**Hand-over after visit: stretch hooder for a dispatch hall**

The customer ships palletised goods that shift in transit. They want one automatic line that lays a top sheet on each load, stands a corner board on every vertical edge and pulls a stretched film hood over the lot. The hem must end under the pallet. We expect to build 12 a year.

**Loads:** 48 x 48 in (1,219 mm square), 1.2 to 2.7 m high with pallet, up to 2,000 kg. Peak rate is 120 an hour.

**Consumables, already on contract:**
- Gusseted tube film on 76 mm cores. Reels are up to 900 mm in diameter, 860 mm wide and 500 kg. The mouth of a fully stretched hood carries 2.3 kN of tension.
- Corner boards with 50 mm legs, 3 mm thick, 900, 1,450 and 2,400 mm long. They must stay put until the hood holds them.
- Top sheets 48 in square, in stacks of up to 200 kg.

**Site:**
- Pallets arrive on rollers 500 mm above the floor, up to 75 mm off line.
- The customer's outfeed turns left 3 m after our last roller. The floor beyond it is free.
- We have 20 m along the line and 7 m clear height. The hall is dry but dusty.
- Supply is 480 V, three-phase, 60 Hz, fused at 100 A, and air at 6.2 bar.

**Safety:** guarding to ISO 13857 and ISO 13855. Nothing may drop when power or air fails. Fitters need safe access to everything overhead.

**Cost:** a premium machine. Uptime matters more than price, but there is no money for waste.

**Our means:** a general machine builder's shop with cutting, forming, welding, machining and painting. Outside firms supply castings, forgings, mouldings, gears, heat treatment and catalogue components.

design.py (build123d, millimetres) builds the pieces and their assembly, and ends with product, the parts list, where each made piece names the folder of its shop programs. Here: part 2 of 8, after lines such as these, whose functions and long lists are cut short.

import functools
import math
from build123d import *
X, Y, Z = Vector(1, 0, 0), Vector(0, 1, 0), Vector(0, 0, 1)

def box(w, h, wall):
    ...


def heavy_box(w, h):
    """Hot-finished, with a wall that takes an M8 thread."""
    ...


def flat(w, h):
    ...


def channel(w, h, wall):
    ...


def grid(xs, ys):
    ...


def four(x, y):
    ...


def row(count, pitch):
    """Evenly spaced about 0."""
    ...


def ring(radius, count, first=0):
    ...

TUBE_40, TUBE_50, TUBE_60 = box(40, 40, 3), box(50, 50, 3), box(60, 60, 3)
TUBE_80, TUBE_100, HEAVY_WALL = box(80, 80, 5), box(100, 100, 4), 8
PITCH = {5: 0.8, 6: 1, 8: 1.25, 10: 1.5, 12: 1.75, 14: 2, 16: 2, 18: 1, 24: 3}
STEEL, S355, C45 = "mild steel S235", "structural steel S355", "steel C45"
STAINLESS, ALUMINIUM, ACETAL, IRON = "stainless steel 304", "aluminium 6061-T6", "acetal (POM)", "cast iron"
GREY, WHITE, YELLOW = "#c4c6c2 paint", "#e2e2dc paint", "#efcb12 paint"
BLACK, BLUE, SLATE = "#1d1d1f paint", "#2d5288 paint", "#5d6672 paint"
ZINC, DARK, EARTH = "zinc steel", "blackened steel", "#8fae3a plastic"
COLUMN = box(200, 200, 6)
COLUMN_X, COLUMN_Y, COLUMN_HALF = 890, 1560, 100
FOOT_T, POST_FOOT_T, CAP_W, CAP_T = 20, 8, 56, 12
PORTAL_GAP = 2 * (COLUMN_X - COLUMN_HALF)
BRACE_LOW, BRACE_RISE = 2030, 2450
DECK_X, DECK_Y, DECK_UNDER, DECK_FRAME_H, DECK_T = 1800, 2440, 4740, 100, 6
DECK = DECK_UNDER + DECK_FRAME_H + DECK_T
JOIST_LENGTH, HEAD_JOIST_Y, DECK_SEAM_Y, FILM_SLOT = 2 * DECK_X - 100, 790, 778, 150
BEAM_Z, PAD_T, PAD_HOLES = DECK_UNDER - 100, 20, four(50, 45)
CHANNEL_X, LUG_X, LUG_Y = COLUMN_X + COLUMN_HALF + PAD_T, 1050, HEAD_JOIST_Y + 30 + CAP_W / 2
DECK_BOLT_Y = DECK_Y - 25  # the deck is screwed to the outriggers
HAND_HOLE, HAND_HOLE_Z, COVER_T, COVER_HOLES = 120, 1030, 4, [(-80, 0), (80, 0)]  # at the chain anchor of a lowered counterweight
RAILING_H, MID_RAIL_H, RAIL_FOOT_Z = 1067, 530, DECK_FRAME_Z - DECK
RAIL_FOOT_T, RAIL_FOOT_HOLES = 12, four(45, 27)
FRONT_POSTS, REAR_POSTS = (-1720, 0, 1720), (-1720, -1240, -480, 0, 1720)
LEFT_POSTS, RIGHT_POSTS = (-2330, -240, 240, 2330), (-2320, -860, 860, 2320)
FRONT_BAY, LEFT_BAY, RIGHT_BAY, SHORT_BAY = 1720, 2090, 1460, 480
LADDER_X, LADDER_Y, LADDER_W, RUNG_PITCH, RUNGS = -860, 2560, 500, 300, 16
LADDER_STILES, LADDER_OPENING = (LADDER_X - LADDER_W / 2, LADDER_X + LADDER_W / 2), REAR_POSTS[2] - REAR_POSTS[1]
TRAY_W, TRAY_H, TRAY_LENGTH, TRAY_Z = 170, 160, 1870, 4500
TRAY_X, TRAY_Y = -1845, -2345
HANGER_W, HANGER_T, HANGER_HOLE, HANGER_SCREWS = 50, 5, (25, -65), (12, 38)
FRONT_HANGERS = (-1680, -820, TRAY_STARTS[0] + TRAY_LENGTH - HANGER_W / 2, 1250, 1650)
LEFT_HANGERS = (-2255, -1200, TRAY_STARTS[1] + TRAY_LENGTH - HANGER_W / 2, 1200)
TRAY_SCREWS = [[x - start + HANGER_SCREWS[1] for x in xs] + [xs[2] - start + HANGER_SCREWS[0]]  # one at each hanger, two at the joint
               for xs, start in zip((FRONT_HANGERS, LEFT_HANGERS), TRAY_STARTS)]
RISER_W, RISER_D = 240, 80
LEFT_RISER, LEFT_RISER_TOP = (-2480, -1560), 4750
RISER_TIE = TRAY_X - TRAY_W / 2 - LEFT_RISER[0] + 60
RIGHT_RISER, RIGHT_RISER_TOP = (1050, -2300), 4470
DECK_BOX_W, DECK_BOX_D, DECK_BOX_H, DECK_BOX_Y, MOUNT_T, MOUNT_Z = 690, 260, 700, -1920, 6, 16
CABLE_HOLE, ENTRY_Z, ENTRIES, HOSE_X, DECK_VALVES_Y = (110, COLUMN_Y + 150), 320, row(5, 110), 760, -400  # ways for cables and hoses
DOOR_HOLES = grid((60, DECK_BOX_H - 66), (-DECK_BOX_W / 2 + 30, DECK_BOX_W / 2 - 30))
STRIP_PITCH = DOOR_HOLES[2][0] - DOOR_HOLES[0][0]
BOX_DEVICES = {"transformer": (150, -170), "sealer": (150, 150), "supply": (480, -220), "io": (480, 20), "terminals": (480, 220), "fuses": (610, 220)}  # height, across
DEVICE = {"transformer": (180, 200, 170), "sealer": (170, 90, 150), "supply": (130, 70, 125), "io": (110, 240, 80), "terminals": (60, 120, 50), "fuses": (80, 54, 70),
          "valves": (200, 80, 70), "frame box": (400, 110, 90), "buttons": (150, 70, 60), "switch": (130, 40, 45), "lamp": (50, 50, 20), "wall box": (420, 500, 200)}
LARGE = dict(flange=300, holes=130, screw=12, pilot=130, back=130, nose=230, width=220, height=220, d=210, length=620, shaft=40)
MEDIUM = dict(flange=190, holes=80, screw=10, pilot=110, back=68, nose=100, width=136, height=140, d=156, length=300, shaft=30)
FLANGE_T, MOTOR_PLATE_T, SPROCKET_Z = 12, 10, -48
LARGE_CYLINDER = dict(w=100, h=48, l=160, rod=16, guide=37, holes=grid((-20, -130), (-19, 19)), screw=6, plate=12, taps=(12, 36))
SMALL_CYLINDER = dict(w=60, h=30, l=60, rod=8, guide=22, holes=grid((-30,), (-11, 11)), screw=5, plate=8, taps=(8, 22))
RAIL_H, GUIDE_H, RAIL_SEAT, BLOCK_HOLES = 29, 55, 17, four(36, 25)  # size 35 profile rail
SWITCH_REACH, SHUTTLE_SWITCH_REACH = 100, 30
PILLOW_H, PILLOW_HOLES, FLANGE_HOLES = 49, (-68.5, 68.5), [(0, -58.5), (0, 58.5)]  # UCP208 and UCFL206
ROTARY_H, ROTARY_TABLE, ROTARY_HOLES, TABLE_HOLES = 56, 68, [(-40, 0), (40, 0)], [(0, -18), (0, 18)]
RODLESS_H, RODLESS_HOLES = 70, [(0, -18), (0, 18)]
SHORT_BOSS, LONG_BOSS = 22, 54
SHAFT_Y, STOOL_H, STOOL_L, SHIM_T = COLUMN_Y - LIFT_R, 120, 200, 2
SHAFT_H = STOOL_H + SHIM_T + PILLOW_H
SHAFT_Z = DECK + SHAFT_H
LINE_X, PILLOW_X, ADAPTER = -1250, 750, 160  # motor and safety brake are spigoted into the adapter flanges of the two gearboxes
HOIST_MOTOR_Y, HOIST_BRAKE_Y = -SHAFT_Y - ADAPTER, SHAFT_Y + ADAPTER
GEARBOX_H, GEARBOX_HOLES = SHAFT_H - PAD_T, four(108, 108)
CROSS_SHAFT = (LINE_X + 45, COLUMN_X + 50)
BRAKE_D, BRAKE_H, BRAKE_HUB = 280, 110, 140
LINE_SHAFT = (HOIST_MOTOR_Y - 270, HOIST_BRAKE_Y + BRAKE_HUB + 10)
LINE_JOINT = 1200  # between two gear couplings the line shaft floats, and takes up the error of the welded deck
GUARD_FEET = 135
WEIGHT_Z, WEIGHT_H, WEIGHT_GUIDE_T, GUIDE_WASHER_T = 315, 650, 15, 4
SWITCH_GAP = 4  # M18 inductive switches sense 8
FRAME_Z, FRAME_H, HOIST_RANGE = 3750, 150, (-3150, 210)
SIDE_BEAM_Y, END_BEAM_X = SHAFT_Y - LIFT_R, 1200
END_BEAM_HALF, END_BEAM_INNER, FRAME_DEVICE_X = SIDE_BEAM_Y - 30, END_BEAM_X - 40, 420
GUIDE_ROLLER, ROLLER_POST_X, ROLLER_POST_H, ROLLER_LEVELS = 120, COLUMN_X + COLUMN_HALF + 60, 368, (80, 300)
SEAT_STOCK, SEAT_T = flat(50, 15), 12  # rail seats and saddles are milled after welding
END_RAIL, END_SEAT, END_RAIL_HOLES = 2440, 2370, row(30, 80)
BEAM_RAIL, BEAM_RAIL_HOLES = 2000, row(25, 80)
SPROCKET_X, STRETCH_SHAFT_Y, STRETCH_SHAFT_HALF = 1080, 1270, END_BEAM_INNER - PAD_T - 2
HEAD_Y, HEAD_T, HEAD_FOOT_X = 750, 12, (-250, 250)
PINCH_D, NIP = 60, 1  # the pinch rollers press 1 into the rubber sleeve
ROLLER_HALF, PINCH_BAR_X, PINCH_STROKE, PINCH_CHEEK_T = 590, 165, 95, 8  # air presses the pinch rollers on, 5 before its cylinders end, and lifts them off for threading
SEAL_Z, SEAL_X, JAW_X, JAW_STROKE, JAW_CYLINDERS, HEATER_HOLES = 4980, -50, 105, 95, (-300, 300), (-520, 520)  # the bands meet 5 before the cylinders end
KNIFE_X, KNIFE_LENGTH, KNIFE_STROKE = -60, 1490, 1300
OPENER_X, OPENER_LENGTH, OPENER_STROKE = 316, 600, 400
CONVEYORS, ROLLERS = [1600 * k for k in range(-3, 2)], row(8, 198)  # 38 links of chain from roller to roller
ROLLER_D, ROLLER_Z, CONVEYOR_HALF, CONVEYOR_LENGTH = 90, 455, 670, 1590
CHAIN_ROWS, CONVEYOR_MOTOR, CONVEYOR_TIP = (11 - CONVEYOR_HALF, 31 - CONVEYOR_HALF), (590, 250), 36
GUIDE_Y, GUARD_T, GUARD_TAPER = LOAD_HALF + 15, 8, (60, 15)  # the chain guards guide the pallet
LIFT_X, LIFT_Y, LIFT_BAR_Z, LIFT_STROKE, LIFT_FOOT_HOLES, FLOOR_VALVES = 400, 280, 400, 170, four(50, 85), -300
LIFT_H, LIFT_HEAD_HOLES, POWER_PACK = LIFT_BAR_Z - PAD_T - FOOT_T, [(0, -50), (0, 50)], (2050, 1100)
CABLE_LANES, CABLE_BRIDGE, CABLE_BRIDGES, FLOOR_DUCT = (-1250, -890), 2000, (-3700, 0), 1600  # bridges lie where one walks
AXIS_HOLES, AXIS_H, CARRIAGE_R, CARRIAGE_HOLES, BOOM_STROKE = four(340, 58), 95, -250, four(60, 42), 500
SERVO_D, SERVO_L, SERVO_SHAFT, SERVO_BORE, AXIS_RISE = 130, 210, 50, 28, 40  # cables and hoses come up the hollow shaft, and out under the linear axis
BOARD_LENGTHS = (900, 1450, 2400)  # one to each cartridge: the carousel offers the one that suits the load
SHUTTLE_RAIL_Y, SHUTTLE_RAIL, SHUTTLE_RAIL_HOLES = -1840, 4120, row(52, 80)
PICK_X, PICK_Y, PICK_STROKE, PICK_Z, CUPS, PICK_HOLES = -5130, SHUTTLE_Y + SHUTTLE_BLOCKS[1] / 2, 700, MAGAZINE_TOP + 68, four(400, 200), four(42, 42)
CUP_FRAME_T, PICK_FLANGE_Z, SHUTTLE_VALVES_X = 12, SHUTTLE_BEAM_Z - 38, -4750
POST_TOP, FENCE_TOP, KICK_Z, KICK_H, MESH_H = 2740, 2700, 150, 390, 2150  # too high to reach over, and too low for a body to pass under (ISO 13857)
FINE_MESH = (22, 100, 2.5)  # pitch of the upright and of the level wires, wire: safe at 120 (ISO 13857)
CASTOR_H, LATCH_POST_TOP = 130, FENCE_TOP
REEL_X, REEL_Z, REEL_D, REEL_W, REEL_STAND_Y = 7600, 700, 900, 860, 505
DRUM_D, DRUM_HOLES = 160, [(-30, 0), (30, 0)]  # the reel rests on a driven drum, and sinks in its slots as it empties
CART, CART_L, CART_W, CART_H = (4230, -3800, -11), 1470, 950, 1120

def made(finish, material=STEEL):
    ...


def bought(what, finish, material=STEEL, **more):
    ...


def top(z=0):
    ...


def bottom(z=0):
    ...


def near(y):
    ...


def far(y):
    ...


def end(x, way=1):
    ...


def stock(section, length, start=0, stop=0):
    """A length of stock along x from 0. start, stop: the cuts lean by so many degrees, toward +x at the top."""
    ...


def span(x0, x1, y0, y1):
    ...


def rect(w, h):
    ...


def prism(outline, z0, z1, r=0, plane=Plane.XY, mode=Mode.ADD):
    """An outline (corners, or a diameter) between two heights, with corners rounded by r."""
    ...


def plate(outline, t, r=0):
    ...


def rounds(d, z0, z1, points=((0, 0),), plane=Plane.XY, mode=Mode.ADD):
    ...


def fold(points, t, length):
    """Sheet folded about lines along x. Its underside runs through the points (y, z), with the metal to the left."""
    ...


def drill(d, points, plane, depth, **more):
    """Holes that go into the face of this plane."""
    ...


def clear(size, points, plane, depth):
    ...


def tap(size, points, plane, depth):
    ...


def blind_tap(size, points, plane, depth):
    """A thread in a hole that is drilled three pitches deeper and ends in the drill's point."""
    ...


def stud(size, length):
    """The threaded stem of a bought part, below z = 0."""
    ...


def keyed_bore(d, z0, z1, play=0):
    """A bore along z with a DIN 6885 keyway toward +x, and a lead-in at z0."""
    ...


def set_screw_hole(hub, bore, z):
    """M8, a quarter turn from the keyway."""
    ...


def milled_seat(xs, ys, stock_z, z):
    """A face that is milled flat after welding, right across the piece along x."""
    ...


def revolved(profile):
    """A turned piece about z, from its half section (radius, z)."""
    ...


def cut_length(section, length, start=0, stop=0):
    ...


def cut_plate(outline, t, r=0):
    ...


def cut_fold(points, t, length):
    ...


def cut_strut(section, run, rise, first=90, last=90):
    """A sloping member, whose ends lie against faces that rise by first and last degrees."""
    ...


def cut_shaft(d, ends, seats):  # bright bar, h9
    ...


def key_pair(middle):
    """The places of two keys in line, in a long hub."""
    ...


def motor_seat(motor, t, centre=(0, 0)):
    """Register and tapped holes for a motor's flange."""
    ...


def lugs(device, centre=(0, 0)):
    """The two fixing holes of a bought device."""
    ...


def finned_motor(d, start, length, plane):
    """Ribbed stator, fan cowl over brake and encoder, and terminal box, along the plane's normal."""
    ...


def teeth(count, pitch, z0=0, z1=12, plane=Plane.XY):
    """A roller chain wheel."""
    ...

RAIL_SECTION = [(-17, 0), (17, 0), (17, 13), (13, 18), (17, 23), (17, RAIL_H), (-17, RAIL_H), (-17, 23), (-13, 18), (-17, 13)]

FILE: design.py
LINEAR_GUIDE = "linear guide size 35: profile rail and ball carriage with wipers"


def profile_rail(length, holes):
    with BuildPart() as p:
        prism(RAIL_SECTION, -length / 2, length / 2, plane=Plane.YZ)
        clear(8, [(x, 0) for x in holes], top(RAIL_H), RAIL_H)
        drill(14, [(x, 0) for x in holes], top(RAIL_H), RAIL_H - RAIL_SEAT)
    return p.part


@bought(LINEAR_GUIDE, "steel", "bearing steel 100Cr6")
def make_end_rail():
    return profile_rail(END_RAIL, END_RAIL_HOLES)


@bought(LINEAR_GUIDE, "steel", "bearing steel 100Cr6")
def make_beam_rail():
    return profile_rail(BEAM_RAIL, BEAM_RAIL_HOLES)


@bought(LINEAR_GUIDE, "steel", "bearing steel 100Cr6")
def make_shuttle_rail():
    return profile_rail(SHUTTLE_RAIL, SHUTTLE_RAIL_HOLES)


@bought(LINEAR_GUIDE, "steel", "bearing steel 100Cr6")
def make_guide_block():
    with BuildPart() as p:
        prism(rect(106, 70), 7.5, GUIDE_H)
        prism(rect(138, 66), 7.5, GUIDE_H - 3)
        prism([(y + math.copysign(0.05, y), z + 0.05 * (z == RAIL_H)) for y, z in RAIL_SECTION], -69, 69, plane=Plane.YZ, mode=Mode.SUBTRACT)
        tap(8, BLOCK_HOLES, top(GUIDE_H), 16)
    return p.part


def guided_body(c):
    """Guided air cylinder: it lies on z = 0 and pushes toward +x."""
    with BuildPart() as p:
        prism(span(-c["w"] / 2, c["w"] / 2, 0, c["h"]), -c["l"], 0, 3, Plane.YZ)
        rounds(c["rod"] + 0.1, 4 - c["l"], 0, [(y, c["h"] / 2) for y in (-c["guide"], 0, c["guide"])], Plane.YZ, Mode.SUBTRACT)
        clear(c["screw"], c["holes"], top(c["h"]), c["h"])
    return p.part


def guided_rod(c):
    with BuildPart() as p:
        prism(span(1 - c["w"] / 2, c["w"] / 2 - 1, 2, c["h"] - 2), 2, 2 + c["plate"], 3, Plane.YZ)
        rounds(c["rod"], 5 - c["l"], 2, [(y, c["h"] / 2) for y in (-c["guide"], 0, c["guide"])], Plane.YZ)
        tap(c["screw"], [(0, z) for z in c["taps"]], end(2 + c["plate"]), c["plate"])
    return p.part


GUIDED_CYLINDER = "guided air cylinder 32 x 100 with spring-applied rod lock and reed switches"


@bought(GUIDED_CYLINDER, "aluminium", ALUMINIUM)
def make_guided_cylinder():  # without air it stays where it is, and the rubber of feed roller or gather wheel keeps the film pinched
    return guided_body(LARGE_CYLINDER)


@bought(GUIDED_CYLINDER, "steel", C45)
def make_guided_cylinder_rod():
    return guided_rod(LARGE_CYLINDER)


@bought("guided air cylinder 16 x 15 with reed switches", "aluminium", ALUMINIUM)
def make_clamp_cylinder():
    return guided_body(SMALL_CYLINDER)


@bought("guided air cylinder 16 x 15 with reed switches", "steel", C45)
def make_clamp_cylinder_rod():
    return guided_rod(SMALL_CYLINDER)


RODLESS = "rodless air cylinder 32 with guide, end cushions and reed switches"


def rodless_holes(length):
    return [(way * (length / 2 - 10), 0) for way in (-1, 1)]


def rodless_body(length):
    with BuildPart() as p:
        prism([(-22, 0), (22, 0), (22, 34), (25, 38), (25, 50), (-25, 50), (-25, 38), (-22, 34)], 25 - length / 2, length / 2 - 25, plane=Plane.YZ)
        prism(rect(length, 44), 0, 12)
        clear(8, rodless_holes(length), top(12), 12)
    return p.part


@bought(RODLESS, "aluminium", ALUMINIUM, grams=2400)
def make_opener_cylinder():
    return rodless_body(OPENER_LENGTH)


@bought(RODLESS, "aluminium", ALUMINIUM, grams=5200)
def make_knife_cylinder():
    return rodless_body(KNIFE_LENGTH)


@bought(RODLESS, BLACK, ALUMINIUM)
def make_rodless_carriage():
    with BuildPart() as p:
        prism(rect(130, 62), 30, RODLESS_H, 4)
        prism([(-22.1, 0), (22.1, 0), (22.1, 33.9), (25.1, 37.9), (25.1, 50.1), (-25.1, 50.1), (-25.1, 37.9), (-22.1, 33.9)], -65, 65, plane=Plane.YZ, mode=Mode.SUBTRACT)
        tap(8, RODLESS_HOLES, top(RODLESS_H), 17)
    return p.part


@bought("pneumatic rotary actuator 10 N m, end stops adjustable to 190 degrees, with reed switches", "aluminium", ALUMINIUM)
def make_rotary_actuator():
    with BuildPart() as p:
        prism(rect(100, 76), 0, ROTARY_H, 5)
        rounds(40.2, 20, ROTARY_H, mode=Mode.SUBTRACT)
        clear(8, ROTARY_HOLES, top(ROTARY_H), ROTARY_H)
    return p.part


@bought("pneumatic rotary actuator 10 N m, end stops adjustable to 190 degrees, with reed switches", "steel", C45)
def make_rotary_table():
    with BuildPart() as p:
        revolved([(0, 20.2), (20, 20.2), (20, ROTARY_H + 0.2), (30, ROTARY_H + 0.2), (30, ROTARY_TABLE), (0, ROTARY_TABLE)])
        tap(6, TABLE_HOLES, top(ROTARY_TABLE), 11.5)
    return p.part


LIFT_CYLINDER = "welded hydraulic cylinder 63/40 x 170, 160 bar, with base flange, load-holding and hose burst valve and position switches"
LIFT_GUIDE = "lifting column guide: flanged housing with two plain bearings, hardened rod 50 with head flange"


def lift_foot():
    prism(rect(140, 205), 0, 14, 8)
    clear(12, LIFT_FOOT_HOLES, top(14), 14)


@bought(LIFT_CYLINDER, BLACK, grams=10000)
def make_lift_cylinder():
    with BuildPart() as p:
        lift_foot()
        rounds(76, 14, 265)
        rounds(86, 265, 310)
        prism(span(30, 100, -25, 25), 14, 74, 3)  # valve block: shut without power or pressure
        rounds(63, 50, 265, mode=Mode.SUBTRACT)
        rounds(40.2, 265, 310, mode=Mode.SUBTRACT)
    return p.part


@bought(LIFT_CYLINDER, "chrome", C45, grams=3600)
def make_lift_piston():
    with BuildPart() as p:
        rounds(62.8, 50.2, 94)
        rounds(40, 94, LIFT_H)
        tap(16, [(0, 0)], top(LIFT_H), 32)
    return p.part


@bought(LIFT_GUIDE, SLATE, IRON, grams=10000)
def make_lift_guide():
    with BuildPart() as p:
        lift_foot()
        rounds(76, 14, LIFT_H - 20)
        rounds(50.1, 2, LIFT_H - 20, mode=Mode.SUBTRACT)
    return p.part


@bought(LIFT_GUIDE, "chrome", C45)
def make_lift_guide_rod():
    with BuildPart() as p:
        rounds(50, 4, LIFT_H - 16)
        prism(rect(76, 140), LIFT_H - 16, LIFT_H, 8)
        tap(12, LIFT_HEAD_HOLES, top(LIFT_H), 16)
    return p.part


@bought("hydraulic power pack with motor 3 kW 480 V and thermal protector, 19 l/min at 80 bar, relief at 96 bar, seat valve for lowering", SLATE, grams=42000)
def make_power_pack():
    with BuildPart() as p:
        prism(rect(500, 300), 0, 8, 14)
        prism(rect(440, 260), 8, 200, 12)  # tank
        prism(span(-210, -110, -60, 60), 200, 350, 6)  # pump and valves
        finned_motor(178, -110, 320, Plane((0, 0, 285), Y, X))
    return p.part


PICK_CYLINDER = "air cylinder 50 x 700 with non-rotating rod, spring-applied rod lock, front flange, reed switches and a 1.5 bar regulator in its down port"


@bought(PICK_CYLINDER, "aluminium", ALUMINIUM)
def make_pick_cylinder():
    with BuildPart() as p:
        prism(rect(104, 104), 0, 12, 8)
        prism(rect(64, 64), 12, 50, 8)
        rounds(56, 50, PICK_STROKE + 85)
        prism(rect(64, 64), PICK_STROKE + 85, PICK_STROKE + 115, 8)
        rounds(24, 0, 70, [(0, PICK_STROKE + 100)], end(0))  # regulator: the cups meet the stack with 300 N
        rounds(50, 50, PICK_STROKE + 85, mode=Mode.SUBTRACT)
        prism(ring(12.8, 6), 0, 50, mode=Mode.SUBTRACT)
        clear(8, PICK_HOLES, top(12), 12)
    return p.part


PICK_ROD = PICK_FLANGE_Z - PICK_Z - CUP_FRAME_T


@bought(PICK_CYLINDER, "chrome", C45)
def make_pick_rod():
    with BuildPart() as p:
        prism(ring(12.7, 6), -PICK_ROD, 50.2)
        rounds(49.8, 50.2, 80)
        tap(12, [(0, 0)], bottom(-PICK_ROD), 24)
    return p.part


LINEAR_AXIS = "ball screw linear actuator, stroke 500, lead 10, with servo motor 0.4 kW, thermal protector and absolute encoder"


@bought(LINEAR_AXIS, "aluminium", ALUMINIUM, grams=11000)
def make_linear_axis():
    with BuildPart() as p:
        prism([(-42, 15), (42, 15), (42, 55), (46, 60), (46, 75), (-46, 75), (-46, 60), (-42, 55)], -370, 370, plane=Plane.YZ)
        for x in (-340, 340):
            prism(span(x - 20, x + 20, -70, 70), -AXIS_RISE, 15, 4)
        prism(span(-46, 140, 15, 85), -400, -360, 12, Plane.YZ)  # belt housing
        prism(span(74, 134, 20, 80), -360, -190, 6, Plane.YZ)  # servo
        clear(8, AXIS_HOLES, top(15), 15 + AXIS_RISE)
    return p.part


@bought(LINEAR_AXIS, BLACK, ALUMINIUM)
def make_linear_axis_carriage():
    with BuildPart() as p:
        prism(rect(160, 108), 50, AXIS_H, 4)
        prism([(-42.1, 15), (42.1, 15), (42.1, 54.9), (46.1, 59.9), (46.1, 75.1), (-46.1, 75.1), (-46.1, 59.9), (-42.1, 54.9)], -80, 80, plane=Plane.YZ, mode=Mode.SUBTRACT)
        tap(8, CARRIAGE_HOLES, top(AXIS_H), 18)
    return p.part


@bought("polyurethane drive wheel 120 x 40, keyed bore 20", "#b8402a plastic", ALUMINIUM)
def make_gather_wheel():
    with BuildPart() as p:
        revolved([(0, 0), (22, 0), (22, 16), (56, 16), (60, 20), (60, 52), (56, 56), (0, 56)])
        keyed_bore(20, 0, 56)
        set_screw_hole(44, 20, 8)
    return p.part


CONVEYOR_ROLLER = "pallet conveyor roller 90 x 1285 on sealed ball bearings, with two ANSI 50 sprockets"


@bought(CONVEYOR_ROLLER, ZINC)
def make_roller_axle():
    with BuildPart() as p:
        rounds(20, -CONVEYOR_HALF - 10, CONVEYOR_HALF + 10)
        rounds(25, 0.2 - CONVEYOR_HALF, CONVEYOR_HALF - 0.2)
    return p.part


@bought(CONVEYOR_ROLLER, ZINC, grams=9300)
def make_conveyor_roller():
    with BuildPart() as p:
        for y in CHAIN_ROWS:
            teeth(13, 15.875, y - 5, y + 5)
        rounds(48, CHAIN_ROWS[0], -GUIDE_Y)
        rounds(ROLLER_D, -GUIDE_Y, CONVEYOR_HALF - 10)
        rounds(25.2, -CONVEYOR_HALF, CONVEYOR_HALF, mode=Mode.SUBTRACT)
        rounds(ROLLER_D - 6, 15 - GUIDE_Y, CONVEYOR_HALF - 25, mode=Mode.SUBTRACT)
        rounds(36, 22 - CONVEYOR_HALF, 15 - GUIDE_Y, mode=Mode.SUBTRACT)
    return p.part


def chain_band(centres):
    with BuildPart() as p:
        with BuildSketch():
            with Locations((centres / 2, 0)):
                SlotCenterToCenter(centres, 2 * CONVEYOR_TIP + 16)
                SlotCenterToCenter(centres, 2 * CONVEYOR_TIP + 0.2, mode=Mode.SUBTRACT)
        extrude(amount=9, both=True)
    return p.part


@bought("roller chain ANSI 50, 38 links with connecting link", DARK)
def make_roller_chain():
    return chain_band(ROLLERS[1] - ROLLERS[0])


@bought("roller chain ANSI 50, 42 links with connecting link", DARK)
def make_conveyor_chain():
    return chain_band(math.dist(CONVEYOR_MOTOR, (ROLLERS[-1], ROLLER_Z)))


FILM_ROLLER = "aluminium idler roller 60 x 1480 on sealed ball bearings, axle tapped M10"
SHORT_ROLLER = "aluminium idler roller 60 x 1160 on sealed ball bearings, axle tapped M10"


def idler_axle(half):
    with BuildPart() as p:
        rounds(20, -half, half)
        tap(10, [(0, 0)], top(half), 30)
        tap(10, [(0, 0)], bottom(-half), 30)
    return p.part


def idler_roller(half):
    with BuildPart() as p:
        rounds(PINCH_D, 10 - half, half - 10)
        rounds(20.2, -half, half, mode=Mode.SUBTRACT)
        rounds(PINCH_D - 6, 25 - half, half - 25, mode=Mode.SUBTRACT)
    return p.part


@bought(FILM_ROLLER, ZINC)
def make_idler_axle():
    return idler_axle(HEAD_Y)


@bought(FILM_ROLLER, "aluminium", ALUMINIUM, grams=2600)
def make_idler_roller():
    return idler_roller(HEAD_Y)


@bought(SHORT_ROLLER, ZINC)
def make_short_axle():
    return idler_axle(ROLLER_HALF)


@bought(SHORT_ROLLER, "aluminium", ALUMINIUM, grams=2100)
def make_short_roller():
    return idler_roller(ROLLER_HALF)


DRUM_MOTOR = "drum motor 160 x 850, 0.75 kW 480 V, 1 m/s, rubber-lagged, with thermal protector, brake, encoder and end flanges"


@bought(DRUM_MOTOR, "steel", C45)
def make_drum_motor():
    with BuildPart() as p:
        rounds(40, -REEL_STAND_Y, REEL_STAND_Y)
        for face in (top(REEL_STAND_Y), bottom(-REEL_STAND_Y)):
            rounds(90, -16, 0, plane=face)
            tap(10, DRUM_HOLES, face, 16)
    return p.part


@bought(DRUM_MOTOR, "black rubber", grams=30000)
def make_drum_shell():
    half = REEL_W / 2 - 5
    with BuildPart() as p:
        rounds(DRUM_D, -half, half)
        rounds(40.2, -half, half, mode=Mode.SUBTRACT)
    return p.part


@bought("impulse sealing band 48 V 1000 W on a silicone-backed carrier, with copper clamps", "#a8865a plastic", "PTFE")
def make_seal_band():
    with BuildPart() as p:
        prism(rect(1000, 40), 0, 10)
        prism(rect(1070, 24), 0, 2)
        clear(6, [(x, 0) for x in HEATER_HOLES], top(2), 2)
    return p.part


@bought("bellows suction cup 80 with venturi ejector, on a sprung stem M10", "black rubber", grams=180)
def make_suction_cup():
    with BuildPart() as p:
        stud(10, 14)
        revolved([(0, 0), (11, 0), (11, 30), (26, 36), (18, 44), (40, 62), (38, 65), (0, 52)])
    return p.part


@bought("side channel vacuum blower 1.5 kW 480 V with thermal protector, on rubber mounts", SLATE, ALUMINIUM, grams=24000)
def make_blower():
    with BuildPart() as p:
        prism(rect(250, 250), 0, 14, 14)
        prism(rect(200, 130), 14, 130, 8)
        rounds(300, 20, 95, [(0, 175)], Plane.YZ)
        finned_motor(150, -20, 240, Plane((0, 0, 175), -Y, -X))
        rounds(56, 95, 150, [(-45, 75), (45, 75)], Plane.YZ)
        clear(12, GEARBOX_HOLES, top(14), 14)
    return p.part


def housing(device, r=4):
    """The case of a bought device, on z = 0, with a fixing lug at each end."""
    length, width, height = DEVICE[device]
    prism(rect(length, width), 0, height, r)
    prism(rect(length + 36, 24), 0, 4, 4)
    clear(6, lugs(device), top(4), 4)


def din_device(device, terminals):
    length, width, height = DEVICE[device]
    with BuildPart() as p:
        housing(device)
        rounds(6, height - 8, height, grid((10 - length / 2, length / 2 - 10), row(terminals, (width - 16) / terminals)), mode=Mode.SUBTRACT)
    return p.part


@bought("seal transformer 480 V to 48 V, 2 kVA", DARK, grams=21000)
def make_seal_transformer():
    return din_device("transformer", 4)


@bought("impulse seal controller 480 V 25 A", "#39424c plastic", "ABS V0", grams=1500)
def make_seal_controller():
    return din_device("sealer", 6)


@bought("fuse holder, three poles, with 10 A class CC fuses", "#39424c plastic", "ABS V0", grams=300)
def make_fuse_holder():
    return din_device("fuses", 3)


@bought("cable entry grommet for a 50 mm hole, with split strain relief insert", "black rubber", "rubber NBR")
def make_grommet():
    with BuildPart() as p:
        revolved([(23, -8), (24.5, -8), (25.1, -6), (25.1, 0), (32, 0), (30, 4), (23, 4)])
    return p.part


@bought("power supply 480 V to 24 V 10 A", "aluminium", ALUMINIUM, grams=1100)
def make_power_supply():
    return din_device("supply", 4)


@bought("remote safety I/O block 24 V, 32 channels", "#39424c plastic", "ABS V0", grams=1100)
def make_remote_io():
    return din_device("io", 16)


@bought("terminal blocks on a rail, 48 poles with earth, 32 A", "grey plastic", "PA6", grams=300)
def make_terminal_block():
    return din_device("terminals", 12)


@bought("solenoid valve manifold 24 V, eight 5/2 valves and a dump valve", "aluminium", ALUMINIUM, grams=1800)
def make_valve_manifold():
    with BuildPart() as p:
        housing("valves")
        for x in row(8, 22):
            prism(span(x - 9, x + 9, -36, 20), 70, 90, 2)
    return p.part


@bought("aluminium terminal box 400 x 110 x 90, IP 65, partitioned: 36 power poles with earth, 64 signal poles", GREY, ALUMINIUM, grams=3400)
def make_frame_terminal_box():
    with BuildPart() as p:
        housing("frame box", 10)
    return p.part


@bought("control station 24 V with emergency stop and reset button", "#b9bcbd plastic", "PC", grams=450)
def make_control_station():
    with BuildPart() as p:
        housing("buttons")
        rounds(24, 60, 72, [(35, 0), (-35, 0)])
        rounds(40, 72, 86, [(-35, 0)])
    return p.part


@bought("guard locking safety switch 24 V, two channels", "#c8421e plastic", "PA6-GF30", grams=380)
def make_gate_switch():
    with BuildPart() as p:
        housing("switch")
    return p.part


@bought("actuator of the guard locking switch, on its weld-on bracket", BLACK)
def make_switch_actuator():
    with BuildPart() as p:
        prism([(-32, 0), (-8, 0), (16, 26), (44.5, 26), (44.5, 60), (-8, 60), (-32, 34)], 0, 12)
    return p.part


@bought("angled actuator of the guard locking switch, on its weld-on bracket", BLACK)
def make_side_actuator():
    with BuildPart() as p:
        prism([(-32, 0), (-8, 0), (16, 26), (41, 26), (32, 60), (-8, 60), (-32, 34)], 0, 12)
    return p.part


@bought("straight actuator of the guard locking switch, on its weld-on bracket", BLACK)
def make_door_actuator():
    with BuildPart() as p:
        prism(span(0, 8, -14, 68), -15, 15)
    return p.part


LADDER_GATE = "self-closing ladder safety gate 760, with weld-on spring hinge and safety hinge switch 24 V, two channels"


@bought(LADDER_GATE, YELLOW, grams=2500)
def make_ladder_gate_hinge():
    with BuildPart() as p:
        prism(span(-20, 20, 22, 30), 0, 560)
        for z in (0, 520):
            prism(span(-20, 20, -20, 30), z, z + 40)
        rounds(16, 40, 520)
    return p.part


@bought(LADDER_GATE, YELLOW, grams=5000)
def make_ladder_gate():  # opens toward the deck, and shuts against the far post
    reach = LADDER_OPENING + 15
    with BuildPart() as p:
        prism(span(-reach, 0, 50, 510), -12, 12, 40, near(0))
        prism(span(25 - reach, -25, 75, 485), -12, 12, 15, near(0), Mode.SUBTRACT)
        prism(span(-reach, 25 - reach, 0, 30), 240, 320)
        rounds(36, 40.2, 519.8)
        rounds(16.2, 40, 520, mode=Mode.SUBTRACT)
    return p.part


@bought("LED stack light 24 V, three colours", "#8fa3c0 plastic", "PC", grams=450)
def make_stack_light():
    with BuildPart() as p:
        housing("lamp", 10)
        rounds(24, 20, 60)
        for k in range(3):
            rounds(52, 60 + 70 * k, 127 + 70 * k)
        rounds(46, 60, 280)
    return p.part


def wall_box(vents=()):
    length, width, height = DEVICE["wall box"]
    with BuildPart() as p:
        housing("wall box")
        prism(rect(length - 16, width - 16), height, height + 14, 6)  # door
        rounds(28, height + 14, height + 20, [(0, width / 2 - 45)])  # lock
        for x, y in vents:
            for louvre in row(4, 18):
                prism(span(x + louvre - 5, x + louvre + 5, y - 110, y + 110), height + 14, height + 22)
        prism(rect(length - 4, width - 4), 2, height - 2, 2, mode=Mode.SUBTRACT)
    return p.part


@bought("steel junction box 500 x 420 x 200, IP 65, with terminals and 100 A connectors", GREY, grams=15000)
def make_junction_box():
    return wall_box()


@bought("steel enclosure 500 x 420 x 200, IP 65, with network switch and alarm horn 24 V", "#ddd6bd paint", grams=15000)
def make_pale_enclosure():
    return wall_box([(-130, -60), (130, -60)])


def sensor(nose=30):
    with BuildPart() as p:
        stud(18, nose)
        prism(ring(13.8, 6), 0, 5)
        rounds(16, 5, 30)
    return p.part


@bought("inductive proximity switch M18 x 1, 24 V, range 8 mm", "nickel", "brass C360", grams=70)
def make_proximity_switch():
    return sensor()


@bought("inductive proximity switch M18 x 1, short body, 24 V, range 8 mm", "nickel", "brass C360", grams=65)
def make_hoist_switch():
    return sensor(COLUMN_Y - COLUMN_HALF - SIDE_BEAM_Y - 30 - SWITCH_GAP)


@bought("laser distance sensor 24 V, 0.2 to 5 m, nose M18 x 1", "nickel", "brass C360", grams=70)
def make_height_sensor():
    return sensor()


@bought("photo-eye M18 x 1, 24 V, with background suppression", "nickel", "brass C360", grams=70)
def make_photo_eye():
    return sensor()


@bought("inductive distance sensor M18 x 1, 24 V, 1 to 10 mm", "nickel", "brass C360", grams=70)
def make_dancer_sensor():
    return sensor(50)


@bought("aluminium cable bridge 2000 x 440 x 45, open at the sides", "aluminium", ALUMINIUM)
def make_cable_bridge():
    with BuildPart() as p:
        prism(rect(CABLE_BRIDGE, 440), 41, 45, 10)
        rounds(14, 0, 41, grid(row(4, 620), (-210, 210)))
    return p.part


@bought("safety light curtain 24 V in a floor column, with muting arms and sensors", YELLOW, ALUMINIUM, grams=8000)
def make_light_curtain():  # it looks toward -y
    with BuildPart() as p:
        prism(rect(140, 140), 0, 10, 12)
        prism(rect(64, 64), 10, 1800, 10)
        prism(span(-12, 12, -32, -29), 520, 1750, mode=Mode.SUBTRACT)
        prism(span(-300, 300, 32, 62), 680, 720)
        rounds(30, 0, 32, [(x, -700) for x in (-275, -120, 120, 275)], far(0))  # muting sensors
    return p.part


@bought("swivel castor 100 with stem M12", "black plastic", grams=900)
def make_castor():
    with BuildPart() as p:
        stud(12, 15)
        rounds(56, 0, 20)
        prism([(-26, 20), (26, 20), (38, 82), (30, 92), (14, 88)], -20, 20, plane=near(0))
        rounds(100, -15, 15, [(24, CASTOR_H - 50)], near(0))
    return p.part


@bought("weld-on lift-off hinge 20 x 80", BLACK)
def make_hinge_pin():
    with BuildPart() as p:
        rounds(20, 0, 40)
        rounds(10, 40, 75)
        prism(span(0, 14, -8, 8), 0, 40)
    return p.part


@bought("weld-on lift-off hinge 20 x 80", BLACK)
def make_hinge_leaf():
    with BuildPart() as p:
        rounds(20, 40, 80)
        prism(span(-62, 0, -3, 3), 42, 80)
        rounds(10.2, 40, 76, mode=Mode.SUBTRACT)
    return p.part


def mesh(width, size):
    """Upright wires on x = 0, level wires welded in front of them."""
    across, up, wire = size
    upright = [Solid.make_box(wire, wire, MESH_H, Plane((0, y - wire / 2, 0))) for y in row(width // across + 1, across)]
    level = [Solid.make_box(wire, width + wire, wire, Plane((wire - 0.5, -(width + wire) / 2, z))) for z in range(30, MESH_H, up)]
    return Compound(upright + level)


@bought("welded wire mesh 22 x 100 x 2.5, 968 wide", BLACK)
def make_wide_mesh():
    return mesh(968, FINE_MESH)


@bought("welded wire mesh 22 x 100 x 2.5, 704 wide", BLACK)
def make_fine_return_mesh():
    return mesh(704, FINE_MESH)


@bought("welded wire mesh 22 x 100 x 2.5, 528 wide", BLACK)
def make_fine_short_mesh():
    return mesh(528, FINE_MESH)


@bought("clear polycarbonate pane 1470 x 900 x 3", "clear", "PC")
def make_cart_pane():
    return cut_plate(rect(CART_L, 900), 3)


def corner_boards(length):
    with BuildPart() as p:
        prism([(0, 0), (-35, 35), (-162, 35), (-127, 0), (-162, -35), (-35, -35)], 0, length)
    return p.part


@bought("stack of 30 nested corner boards 50 x 50 x 3 x 900", "#dedbd2 plastic", "card", prop=True, grams=4500)
def make_short_corner_boards():
    return corner_boards(BOARD_LENGTHS[0])


@bought("stack of 30 nested corner boards 50 x 50 x 3 x 1450", "#dedbd2 plastic", "card", prop=True, grams=7250)
def make_middle_corner_boards():
    return corner_boards(BOARD_LENGTHS[1])


@bought("stack of 30 nested corner boards 50 x 50 x 3 x 2400", "#dedbd2 plastic", "card", prop=True, grams=12000)
def make_corner_boards():
    return corner_boards(BOARD_LENGTHS[2])


@bought("strip brush 100 x 20 in a steel weld-on holder", BLACK, grams=60)
def make_retaining_brush():  # a pair keeps the stack upright and lets one board be drawn through
    with BuildPart() as p:
        prism(rect(100, 10), 0, 7)
        prism(rect(100, 4), 7, 19)
    return p.part


@bought("reel of gusseted polyethylene tube film on a 76 mm core", "#9aa0a6 plastic", "LDPE", prop=True)
def make_film_reel():
    with BuildPart() as p:
        rounds(REEL_D, -REEL_W / 2, REEL_W / 2)
        rounds(76, -REEL_W / 2, REEL_W / 2, mode=Mode.SUBTRACT)
    return p.part


@bought("core plug for 76 mm cores, bore 40", "aluminium", ALUMINIUM)
def make_core_plug():
    with BuildPart() as p:
        revolved([(20, -60), (35, -60), (38, -54), (38, 0), (60, 0), (60, 12), (32, 12), (32, 46), (29, 49), (20, 49)])
        set_screw_hole(64, 40, 30)
    return p.part


@bought("conical guide collar 100, bore 40", ZINC, C45)
def make_guide_collar():  # outside the stand: its cone centres a reel that comes down up to 20 aside, whatever its width
    with BuildPart() as p:
        revolved([(20, 0), (26, 0), (50, 20), (50, 24), (32, 24), (32, 44), (20, 44)])
        set_screw_hole(64, 40, 34)
    return p.part


ROLL_HOIST = "electric chain hoist 1000 kg with brake motor 1.5 kW 480 V, thermal protector and push trolley"


@bought(ROLL_HOIST, "#d04a26 paint", grams=62000)
def make_roll_hoist():
    with BuildPart() as p:
        prism(rect(260, 190), -70, 70, 10)
        prism(span(-70.3, 70.3, -12.3, 0.1), -130, 130, plane=Plane.YZ, mode=Mode.SUBTRACT)
        prism(span(-36, 36, 0, 70), -130, 130, plane=Plane.YZ, mode=Mode.SUBTRACT)
        prism(rect(120, 120), -140, -70, 10)
        prism(span(-125, 125, -370, -130), -170, 170, 50, near(0))
        rounds(190, -330, 300, [(0, -250)], near(0))
        rounds(100.4, -20.2, 20.2, [(0, -250)], near(0), Mode.SUBTRACT)
        rounds(30, -370, -250, [(50, 0)], mode=Mode.SUBTRACT)
    return p.part


@bought(ROLL_HOIST, DARK, C45)
def make_load_wheel():
    with BuildPart() as p:
        rounds(100, -20, 20)
    return p.part


@bought("spreader beam 1000 kg, 1100 long, with hook block", "#e0a41c paint", grams=22000)
def make_spreader_beam():
    with BuildPart() as p:
        prism([(-550, -150), (550, -150), (550, -100), (70, -50), (40, 0), (-40, 0), (-70, -50), (-550, -100)], -30, 30, 10, Plane.YZ)
    return p.part


# ================================================================ tower

@made(GREY)
def make_column_foot():
    with BuildPart() as p:
        plate(rect(360, 360), FOOT_T, 20)
        drill(22, [*four(145, 145), (0, 0)], top(FOOT_T), FOOT_T)  # 3/4 in anchors, drain
    return p.part


@made(GREY)
def make_post_base():  # for posts 100 square
    with BuildPart() as p:
        plate(rect(200, 200), FOOT_T, 20)
        drill(22, [*four(70, 70), (0, 0)], top(FOOT_T), FOOT_T)  # 3/4 in anchors, drain
    return p.part


def column(head):
    z = HAND_HOLE_Z - FOOT_T
    with BuildPart() as p:
        stock(COLUMN, head - FOOT_T)
        drill(HAND_HOLE, [(z, 0)], top(COLUMN_HALF), COLUMN["wall"])
        tap(6, [(z + u, v) for u, v in COVER_HOLES], top(COLUMN_HALF), COLUMN["wall"])
    return p.part


@made(GREY)
def make_column():
    return column(DECK_UNDER)


@made(GREY)
def make_column_cover():
    with BuildPart() as p:
        plate(rect(200, 136), COVER_T, 10)
        clear(6, COVER_HOLES, top(COVER_T), COVER_T)
    return p.part


@made(GREY)
def make_head_beam():
    return cut_length(box(100, 200, 6), PORTAL_GAP)


@made(WHITE)
def make_brace():
    return cut_strut(TUBE_40, PORTAL_GAP, BRACE_RISE)


@made(GREY)
def make_beam_pad():
    with BuildPart() as p:
        plate(rect(160, 160), PAD_T, 8)
        tap(16, PAD_HOLES, top(PAD_T), PAD_T)
    return p.part


@made(GREY)
def make_side_channel():
    reach = COLUMN_Y + COLUMN_HALF
    with BuildPart() as p:
        stock(channel(200, 75, 8), 2 * reach)
        clear(16, [(reach + y + u, v) for y in (-COLUMN_Y, COLUMN_Y) for u, v in PAD_HOLES], bottom(), 8)
        clear(12, [(reach + y, CHANNEL_X - LUG_X) for y in (-LUG_Y, LUG_Y)], far(100), 8)
        clear(12, [(reach + y, ROLLER_POST_X - CHANNEL_X) for y in (-SIDE_BEAM_Y, SIDE_BEAM_Y)], near(-100), 8)
    return p.part


@made(WHITE)
def make_outrigger():
    root = COLUMN_Y + COLUMN_HALF
    with BuildPart() as p:
        stock(TUBE_80, DECK_Y - root)
        clear(12, [(DECK_BOLT_Y - root, 0)], top(40), 5)
        drill(22, [(DECK_BOLT_Y - root, 0)], bottom(-40), 5)  # for the screw's head
    return p.part


@made(GREY)
def make_duct_post():
    return cut_length(box(160, 160, 3), DECK_UNDER - FOOT_T)

def edge_beam(length, posts, outriggers=(), hangers=()):
    with BuildPart() as p:
        stock(heavy_box(50, DECK_FRAME_H), length)
        tap(10, [(length / 2 + x + u, v) for x in posts for u, v in RAIL_FOOT_HOLES], near(-25), HEAVY_WALL)
        for size, points in ((12, [(x, 0) for x in outriggers]), (6, hangers)):
            if points:
                tap(size, [(length / 2 + x, -y) for x, y in points], bottom(-DECK_FRAME_H / 2), HEAVY_WALL)
    return p.part


@made(WHITE)
def make_front_edge_beam():
    return edge_beam(2 * DECK_X, FRONT_POSTS, (-COLUMN_X, COLUMN_X), [(x + HANGER_HOLE[0], TRAY_Y + HANGER_HOLE[1] + DECK_Y - 25) for x in FRONT_HANGERS])


@made(WHITE)
def make_rear_edge_beam():
    return edge_beam(2 * DECK_X, [-x for x in REAR_POSTS + LADDER_STILES], (-COLUMN_X, COLUMN_X))


@made(WHITE)
def make_left_edge_beam():
    return edge_beam(2 * DECK_Y - 100, LEFT_POSTS, hangers=[(-y - HANGER_HOLE[0], TRAY_X - HANGER_HOLE[1] + DECK_X - 25) for y in LEFT_HANGERS])


@made(WHITE)
def make_right_edge_beam():
    return edge_beam(2 * DECK_Y - 100, RIGHT_POSTS)


@made(GREY)
def make_joist():
    return cut_length(box(60, DECK_FRAME_H, 5), JOIST_LENGTH)


@made(GREY)
def make_head_joist():
    middle = JOIST_LENGTH / 2
    with BuildPart() as p:
        stock(heavy_box(60, DECK_FRAME_H), JOIST_LENGTH)
        tap(8, [(middle + x, 0) for x in HEAD_FOOT_X], top(50), HEAVY_WALL)
        tap(8, [(middle + way * OPENER_X + u, 0) for way in (-1, 1) for u, _ in rodless_holes(OPENER_LENGTH)], bottom(-50), HEAVY_WALL)
    return p.part


@made(GREY)
def make_walk_plate():
    with BuildPart() as p:
        plate(span(0, DECK_X, SHAFT_Y, DECK_Y), DECK_T)
        drill(50, [(COLUMN_X, COLUMN_Y)], top(DECK_T), DECK_T)  # chain
        drill(90, [CABLE_HOLE], top(DECK_T), DECK_T)
        tap(6, [(COLUMN_X, SHAFT_Y + GUARD_FEET)], top(DECK_T), DECK_T)
    return p.part


@made(GREY)
def make_middle_plate():
    with BuildPart() as p:
        plate(span(0, DECK_X, DECK_SEAM_Y, SHAFT_Y), DECK_T)
        drill(50, [(COLUMN_X, SIDE_BEAM_Y)], top(DECK_T), DECK_T)  # chain
        clear(8, [(HEAD_FOOT_X[1], HEAD_JOIST_Y)], top(DECK_T), DECK_T)
        tap(6, [(COLUMN_X, SHAFT_Y - GUARD_FEET)], top(DECK_T), DECK_T)
    return p.part


@made(GREY)
def make_inner_plate():
    with BuildPart() as p:
        plate(span(FILM_SLOT, DECK_X, -DECK_SEAM_Y, DECK_SEAM_Y), DECK_T)
        drill(120, [(HOSE_X, 0)], top(DECK_T), DECK_T)
        tap(6, lugs("valves", (HOSE_X, DECK_VALVES_Y)), top(DECK_T), DECK_T)
    return p.part


@made(YELLOW)
def make_rail_foot():
    with BuildPart() as p:
        plate(rect(124, 94), RAIL_FOOT_T, 8)
        drill(RAIL_FOOT_T, RAIL_FOOT_HOLES, top(RAIL_FOOT_T), RAIL_FOOT_T)
    return p.part


@made(YELLOW, S355)
def make_rail_post():
    return cut_length(box(40, 40, 4), RAILING_H - RAIL_FOOT_Z + 39)


@made(YELLOW)
def make_front_rail():
    return cut_length(TUBE_40, FRONT_BAY - 40)


@made(YELLOW)
def make_left_rail():
    return cut_length(TUBE_40, LEFT_BAY - 40)


@made(YELLOW)
def make_right_rail():
    return cut_length(TUBE_40, RIGHT_BAY - 40)


@made(YELLOW)
def make_short_rail():
    return cut_length(TUBE_40, SHORT_BAY - 40)


TOE_BOARD = flat(4, 100)


@made(WHITE)
def make_front_toe_board():
    return cut_length(TOE_BOARD, FRONT_BAY - 40)


@made(WHITE)
def make_left_toe_board():
    return cut_length(TOE_BOARD, LEFT_BAY - 40)


@made(WHITE)
def make_right_toe_board():
    return cut_length(TOE_BOARD, RIGHT_BAY - 40)


@made(WHITE)
def make_short_toe_board():
    return cut_length(TOE_BOARD, SHORT_BAY - 40)


@made(YELLOW)
def make_ladder_stile():
    return cut_length(TUBE_50, DECK + RAILING_H - POST_FOOT_T)


@made(BLACK)
def make_ladder_rung():
    return cut_length(TUBE_40, LADDER_W - 50)


@made(YELLOW)
def make_ladder_tie():
    return cut_length(TUBE_40, LADDER_Y - 25 - DECK_Y - RAIL_FOOT_T)


@made("#b4bbc0 paint")
def make_cable_tray():  # one row of holes serves all four
    with BuildPart() as p:
        fold([(-TRAY_W / 2, TRAY_H), (-TRAY_W / 2, 0), (TRAY_W / 2, 0), (TRAY_W / 2, TRAY_H)], 2, TRAY_LENGTH)
        clear(6, [(x, 0) for x in sorted({x % TRAY_LENGTH for run in TRAY_SCREWS for x in run})], top(2), 2)
    return p.part


@made("#b4bbc0 paint")
def make_tray_end():
    return cut_plate(span(-TRAY_W / 2, TRAY_W / 2, 0, TRAY_H), 2, 4)


@made(WHITE)
def make_tray_hanger():
    half, head = TRAY_W / 2 + 2 + HANGER_T, DECK_UNDER - TRAY_Z
    with BuildPart() as p:
        fold([(42 - half, head), (-half, head), (-half, -HANGER_T), (half, -HANGER_T), (half, TRAY_H)], HANGER_T, HANGER_W)
        clear(6, [HANGER_HOLE], top(head), HANGER_T)
        drill(8, [HANGER_HOLE], top(0), HANGER_T)  # for the driver
        tap(6, [(x, 0) for x in HANGER_SCREWS], top(0), HANGER_T)
    return p.part


RISER = [(-RISER_W / 2, RISER_D), (-RISER_W / 2, 0), (RISER_W / 2, 0), (RISER_W / 2, RISER_D)]


@made(GREY)
def make_left_riser():
    return cut_fold(RISER, 3, (LEFT_RISER_TOP - FOOT_T) / 2)


@made(GREY)
def make_right_riser():
    return cut_fold(RISER, 3, (RIGHT_RISER_TOP - FOOT_T) / 2)


@made(WHITE)
def make_left_riser_tie():  # a second one carries the laser at the end of the shuttle beam
    return cut_length(TUBE_40, RISER_TIE)


@made(YELLOW)
def make_right_riser_tie():
    return cut_length(TUBE_60, -COLUMN_Y - COLUMN_HALF - RIGHT_RISER[1])


@made(GREY)
def make_box_pad():
    with BuildPart() as p:
        plate(rect(480, 40), 10, 5)
        tap(6, lugs("wall box"), top(10), 10)
    return p.part


@made(WHITE)
def make_enclosure_post():
    return cut_length(TUBE_60, 3820 - POST_FOOT_T)


@made(GREY)
def make_deck_box():
    half, deep, high = DECK_BOX_W / 2, DECK_BOX_D, DECK_BOX_H - MOUNT_T
    with BuildPart() as p:
        fold([(50 - half, deep), (-half, deep), (-half, 0), (half, 0), (half, deep), (half - 50, deep)], 3, high)
        clear(6, DOOR_HOLES, top(deep), 3)
        drill(50, grid((ENTRY_Z,), ENTRIES), top(3), 3)
    return p.part


@made(GREY)
def make_mounting_plate():
    with BuildPart() as p:
        plate(span(20, DECK_BOX_H - 12, 3 - DECK_BOX_W / 2, DECK_BOX_W / 2 - 3), MOUNT_T, 4)
        tap(6, [hole for device, place in BOX_DEVICES.items() for hole in lugs(device, place)], top(MOUNT_T), MOUNT_T)
        drill(70, grid((ENTRY_Z,), ENTRIES), top(MOUNT_T), MOUNT_T)
    return p.part


@made(GREY)
def make_door_strip():
    with BuildPart() as p:
        plate(span(-20, STRIP_PITCH + 20, -15, 15), MOUNT_T, 4)
        tap(6, [(0, 0), (STRIP_PITCH, 0)], top(MOUNT_T), MOUNT_T)
    return p.part


@made(GREY)
def make_deck_box_lid():
    with BuildPart() as p:
        plate(rect(DECK_BOX_W + 10, DECK_BOX_D), MOUNT_T, 4)
        tap(6, lugs("lamp", (140, 0)), top(MOUNT_T), MOUNT_T)
        drill(20, [(140, 0)], top(MOUNT_T), MOUNT_T)
    return p.part


@made(GREY)
def make_deck_box_door():
    with BuildPart() as p:
        plate(span(4, DECK_BOX_H - 10, 4 - DECK_BOX_W / 2, DECK_BOX_W / 2 - 4), 2, 6)
        clear(6, DOOR_HOLES, top(2), 2)
    return p.part


@made(GREY)
def make_sensor_bracket():
    with BuildPart() as p:
        plate([(0, -70), (80, -25), (80, 25), (0, 70)], 6)
        tap(18, [(54, 0)], top(6), 6)
    return p.part


@made(GREY)
def make_eye_bracket():
    with BuildPart() as p:
        plate([(0, -40), (145, -20), (145, 20), (0, 40)], 6)
        tap(18, [(120, 0)], top(6), 6)
    return p.part


@made(YELLOW)
def make_button_pad():
    with BuildPart() as p:
        plate(rect(200, 36), 10, 5)
        tap(6, lugs("buttons"), top(10), 10)
    return p.part


@made(YELLOW)
def make_floor_duct():
    return cut_fold([(-110, 0), (-80, 0), (-50, 30), (50, 30), (80, 0), (110, 0)], 2, FLOOR_DUCT - 2)


# ================================================================ hoist

@made(GREY)
def make_counterweight():
    with BuildPart() as p:
        stock(flat(170, 170), WEIGHT_H)
        blind_tap(16, [(0, 0)], end(0, -1), 30)
        blind_tap(16, [(0, 0)], end(WEIGHT_H), 26)
    return p.part


@made("white plastic", ACETAL)
def make_weight_guide():  # 2 clear of each wall of the column, and relieved in the middle for the tube's seam and hollow
    side = [(92, -92), (92, -60), (85, -50), (85, 50), (92, 60)]
    with BuildPart() as p:
        plate([(x * c - y * s, x * s + y * c) for c, s in ((1, 0), (0, 1), (-1, 0), (0, -1)) for x, y in side], WEIGHT_GUIDE_T, 12)
        clear(16, [(0, 0)], top(WEIGHT_GUIDE_T), WEIGHT_GUIDE_T)
    return p.part


@made(GREY)
def make_guide_washer():
    with BuildPart() as p:
        plate(100, GUIDE_WASHER_T)
        clear(16, [(0, 0)], top(GUIDE_WASHER_T), GUIDE_WASHER_T)
    return p.part


@made(GREY)
def make_bearing_stool():
    return cut_length(box(80, STOOL_H - PAD_T, 6), STOOL_L)


@made(GREY)
def make_stool_pad():
    with BuildPart() as p:
        plate(rect(STOOL_L, 70), PAD_T, 6)
        tap(16, [(x, 0) for x in PILLOW_HOLES], top(PAD_T), PAD_T)
    return p.part


@made("stainless steel", STAINLESS)
def make_bearing_shim():  # its thickness is chosen at assembly, to bring the bearings in line within 0.1
    with BuildPart() as p:
        plate(rect(STOOL_L - 16, 54), SHIM_T, 4)
        clear(16, [(x, 0) for x in PILLOW_HOLES], top(SHIM_T), SHIM_T)
    return p.part


@made(GREY)
def make_gearbox_pad():
    with BuildPart() as p:
        plate(rect(270, 270), PAD_T, 12)
        tap(12, GEARBOX_HOLES, top(PAD_T), PAD_T)
    return p.part


@made(GREY)
def make_large_motor_plate():
    with BuildPart() as p:
        plate(span(-160, 160, -SHAFT_H, 160), 15)
        motor_seat(LARGE, 15)
    return p.part


@made("steel", C45)
def make_cross_shaft():
    return cut_shaft(40, CROSS_SHAFT, (LINE_X + 80, -COLUMN_X + 12, COLUMN_X - 12))


@made("steel", C45)
def make_front_line_shaft():
    return cut_shaft(40, (LINE_SHAFT[0], -LINE_JOINT - 1), (*key_pair(HOIST_MOTOR_Y - 120), -SHAFT_Y, -LINE_JOINT - 35))


@made("steel", C45)
def make_middle_line_shaft():
    return cut_shaft(40, (1 - LINE_JOINT, LINE_JOINT - 1), (35 - LINE_JOINT, LINE_JOINT - 35))


@made("steel", C45)
def make_rear_line_shaft():
    return cut_shaft(40, (LINE_JOINT + 1, LINE_SHAFT[1]), (LINE_JOINT + 35, SHAFT_Y, *key_pair(HOIST_BRAKE_Y + BRAKE_HUB / 2)))


@made(YELLOW)
def make_sprocket_guard_half():
    high = SHAFT_Z - DECK + 105
    with BuildPart() as p:
        fold([(-GUARD_FEET - 20, 0), (-108, 0), (-108, high), (0, high)], 2, 90)
        clear(6, [(45, -GUARD_FEET)], top(2), 2)
    return p.part


@made(YELLOW)
def make_buffer_stand():
    return cut_length(TUBE_50, FRAME_Z + HOIST_RANGE[0] - 50 - CAP_T - POST_FOOT_T)


@made(GREY)
def make_tapped_cap():
    with BuildPart() as p:
        plate(rect(CAP_W, CAP_W), CAP_T, 6)
        tap(12, [(0, 0)], top(CAP_T), CAP_T)
    return p.part


# ================================================================ stretch frame

@made(GREY)
def make_frame_side_beam():
    with BuildPart() as p:
        stock(box(60, FRAME_H, 6), 2 * END_BEAM_X + 80)
        tap(6, [hole for device in ("valves", "frame box") for hole in lugs(device, (END_BEAM_X + 40 + FRAME_DEVICE_X, 0))], top(FRAME_H / 2), 6)
    return p.part


@made(GREY)
def make_end_beam():
    return cut_length(box(80, FRAME_H, 6), 2 * END_BEAM_HALF)


def rail_seat(length, holes):
    """A flat bar that is stitch-welded on a beam, and then milled and tapped with it."""
    half = SEAT_STOCK["h"] / 2
    with BuildPart() as p:
        stock(SEAT_STOCK, length)
        milled_seat((0, length), row(2, SEAT_STOCK["w"]), half, SEAT_T - half)
        tap(8, [(length / 2 + x, 0) for x in holes], top(SEAT_T - half), SEAT_T)
    return p.part


@made(GREY)
def make_end_rail_seat():
    return rail_seat(END_SEAT, END_RAIL_HOLES)


@made(GREY)
def make_beam_rail_seat():
    return rail_seat(BEAM_RAIL, BEAM_RAIL_HOLES)


@made(GREY)
def make_stop_lug():  # carries the buffer at the end of a rail
    with BuildPart() as p:
        plate(span(-26 - SEAT_T, 26, -26, 26), CAP_T)
        tap(12, [(0, 0)], top(CAP_T), CAP_T)
    return p.part


def switch_block(reach):
    """Holds a limit switch beside the way of a carriage."""
    with BuildPart() as p:
        stock(flat(40, 30), reach + 20)
        tap(18, [(reach, 0)], top(15), 30)
    return p.part


@made(GREY)
def make_switch_block():
    return switch_block(SWITCH_REACH)


@made(GREY)
def make_bearing_pad():
    with BuildPart() as p:
        plate(rect(84, 172), PAD_T, 10)
        drill(36, [(0, 0)], top(PAD_T), PAD_T)
        tap(14, FLANGE_HOLES, top(PAD_T), PAD_T)
    return p.part


@made(GREY)
def make_idler_pad():
    return cut_plate(rect(120, 100), PAD_T, 10)


@made(GREY)
def make_roller_post():
    with BuildPart() as p:
        stock(flat(60, 60), ROLLER_POST_H)
        clear(16, [(z, 0) for z in ROLLER_LEVELS], top(30), 60)
        clear(16, [(z + 40, 0) for z in ROLLER_LEVELS], far(30), 60)
    return p.part


def boss(length):
    with BuildPart() as p:
        revolved([(0, 0), (17.5, 0), (18, 0.5), (18, length - 0.5), (17.5, length), (0, length)])
        tap(16, [(0, 0)], top(length), min(length, 42))
        if length > 42:
            rounds(16 - PITCH[16], 0, length, mode=Mode.SUBTRACT)
    return p.part


@made(GREY)
def make_short_boss():
    return boss(SHORT_BOSS)


@made(GREY)
def make_long_boss():
    return boss(LONG_BOSS)


@made(GREY)
def make_stretch_motor_plate():
    reach, holes = END_BEAM_HALF - STRETCH_SHAFT_Y, MEDIUM["holes"]
    with BuildPart() as p:
        plate([(-reach, -98), (reach, -98), (reach, 98), (56, 98), (56, -56), (-56, -56), (-56, 98), (-reach, 98)], MOTOR_PLATE_T, 5)
        tap(MEDIUM["screw"], four(holes, holes), top(MOTOR_PLATE_T), MOTOR_PLATE_T)
    return p.part
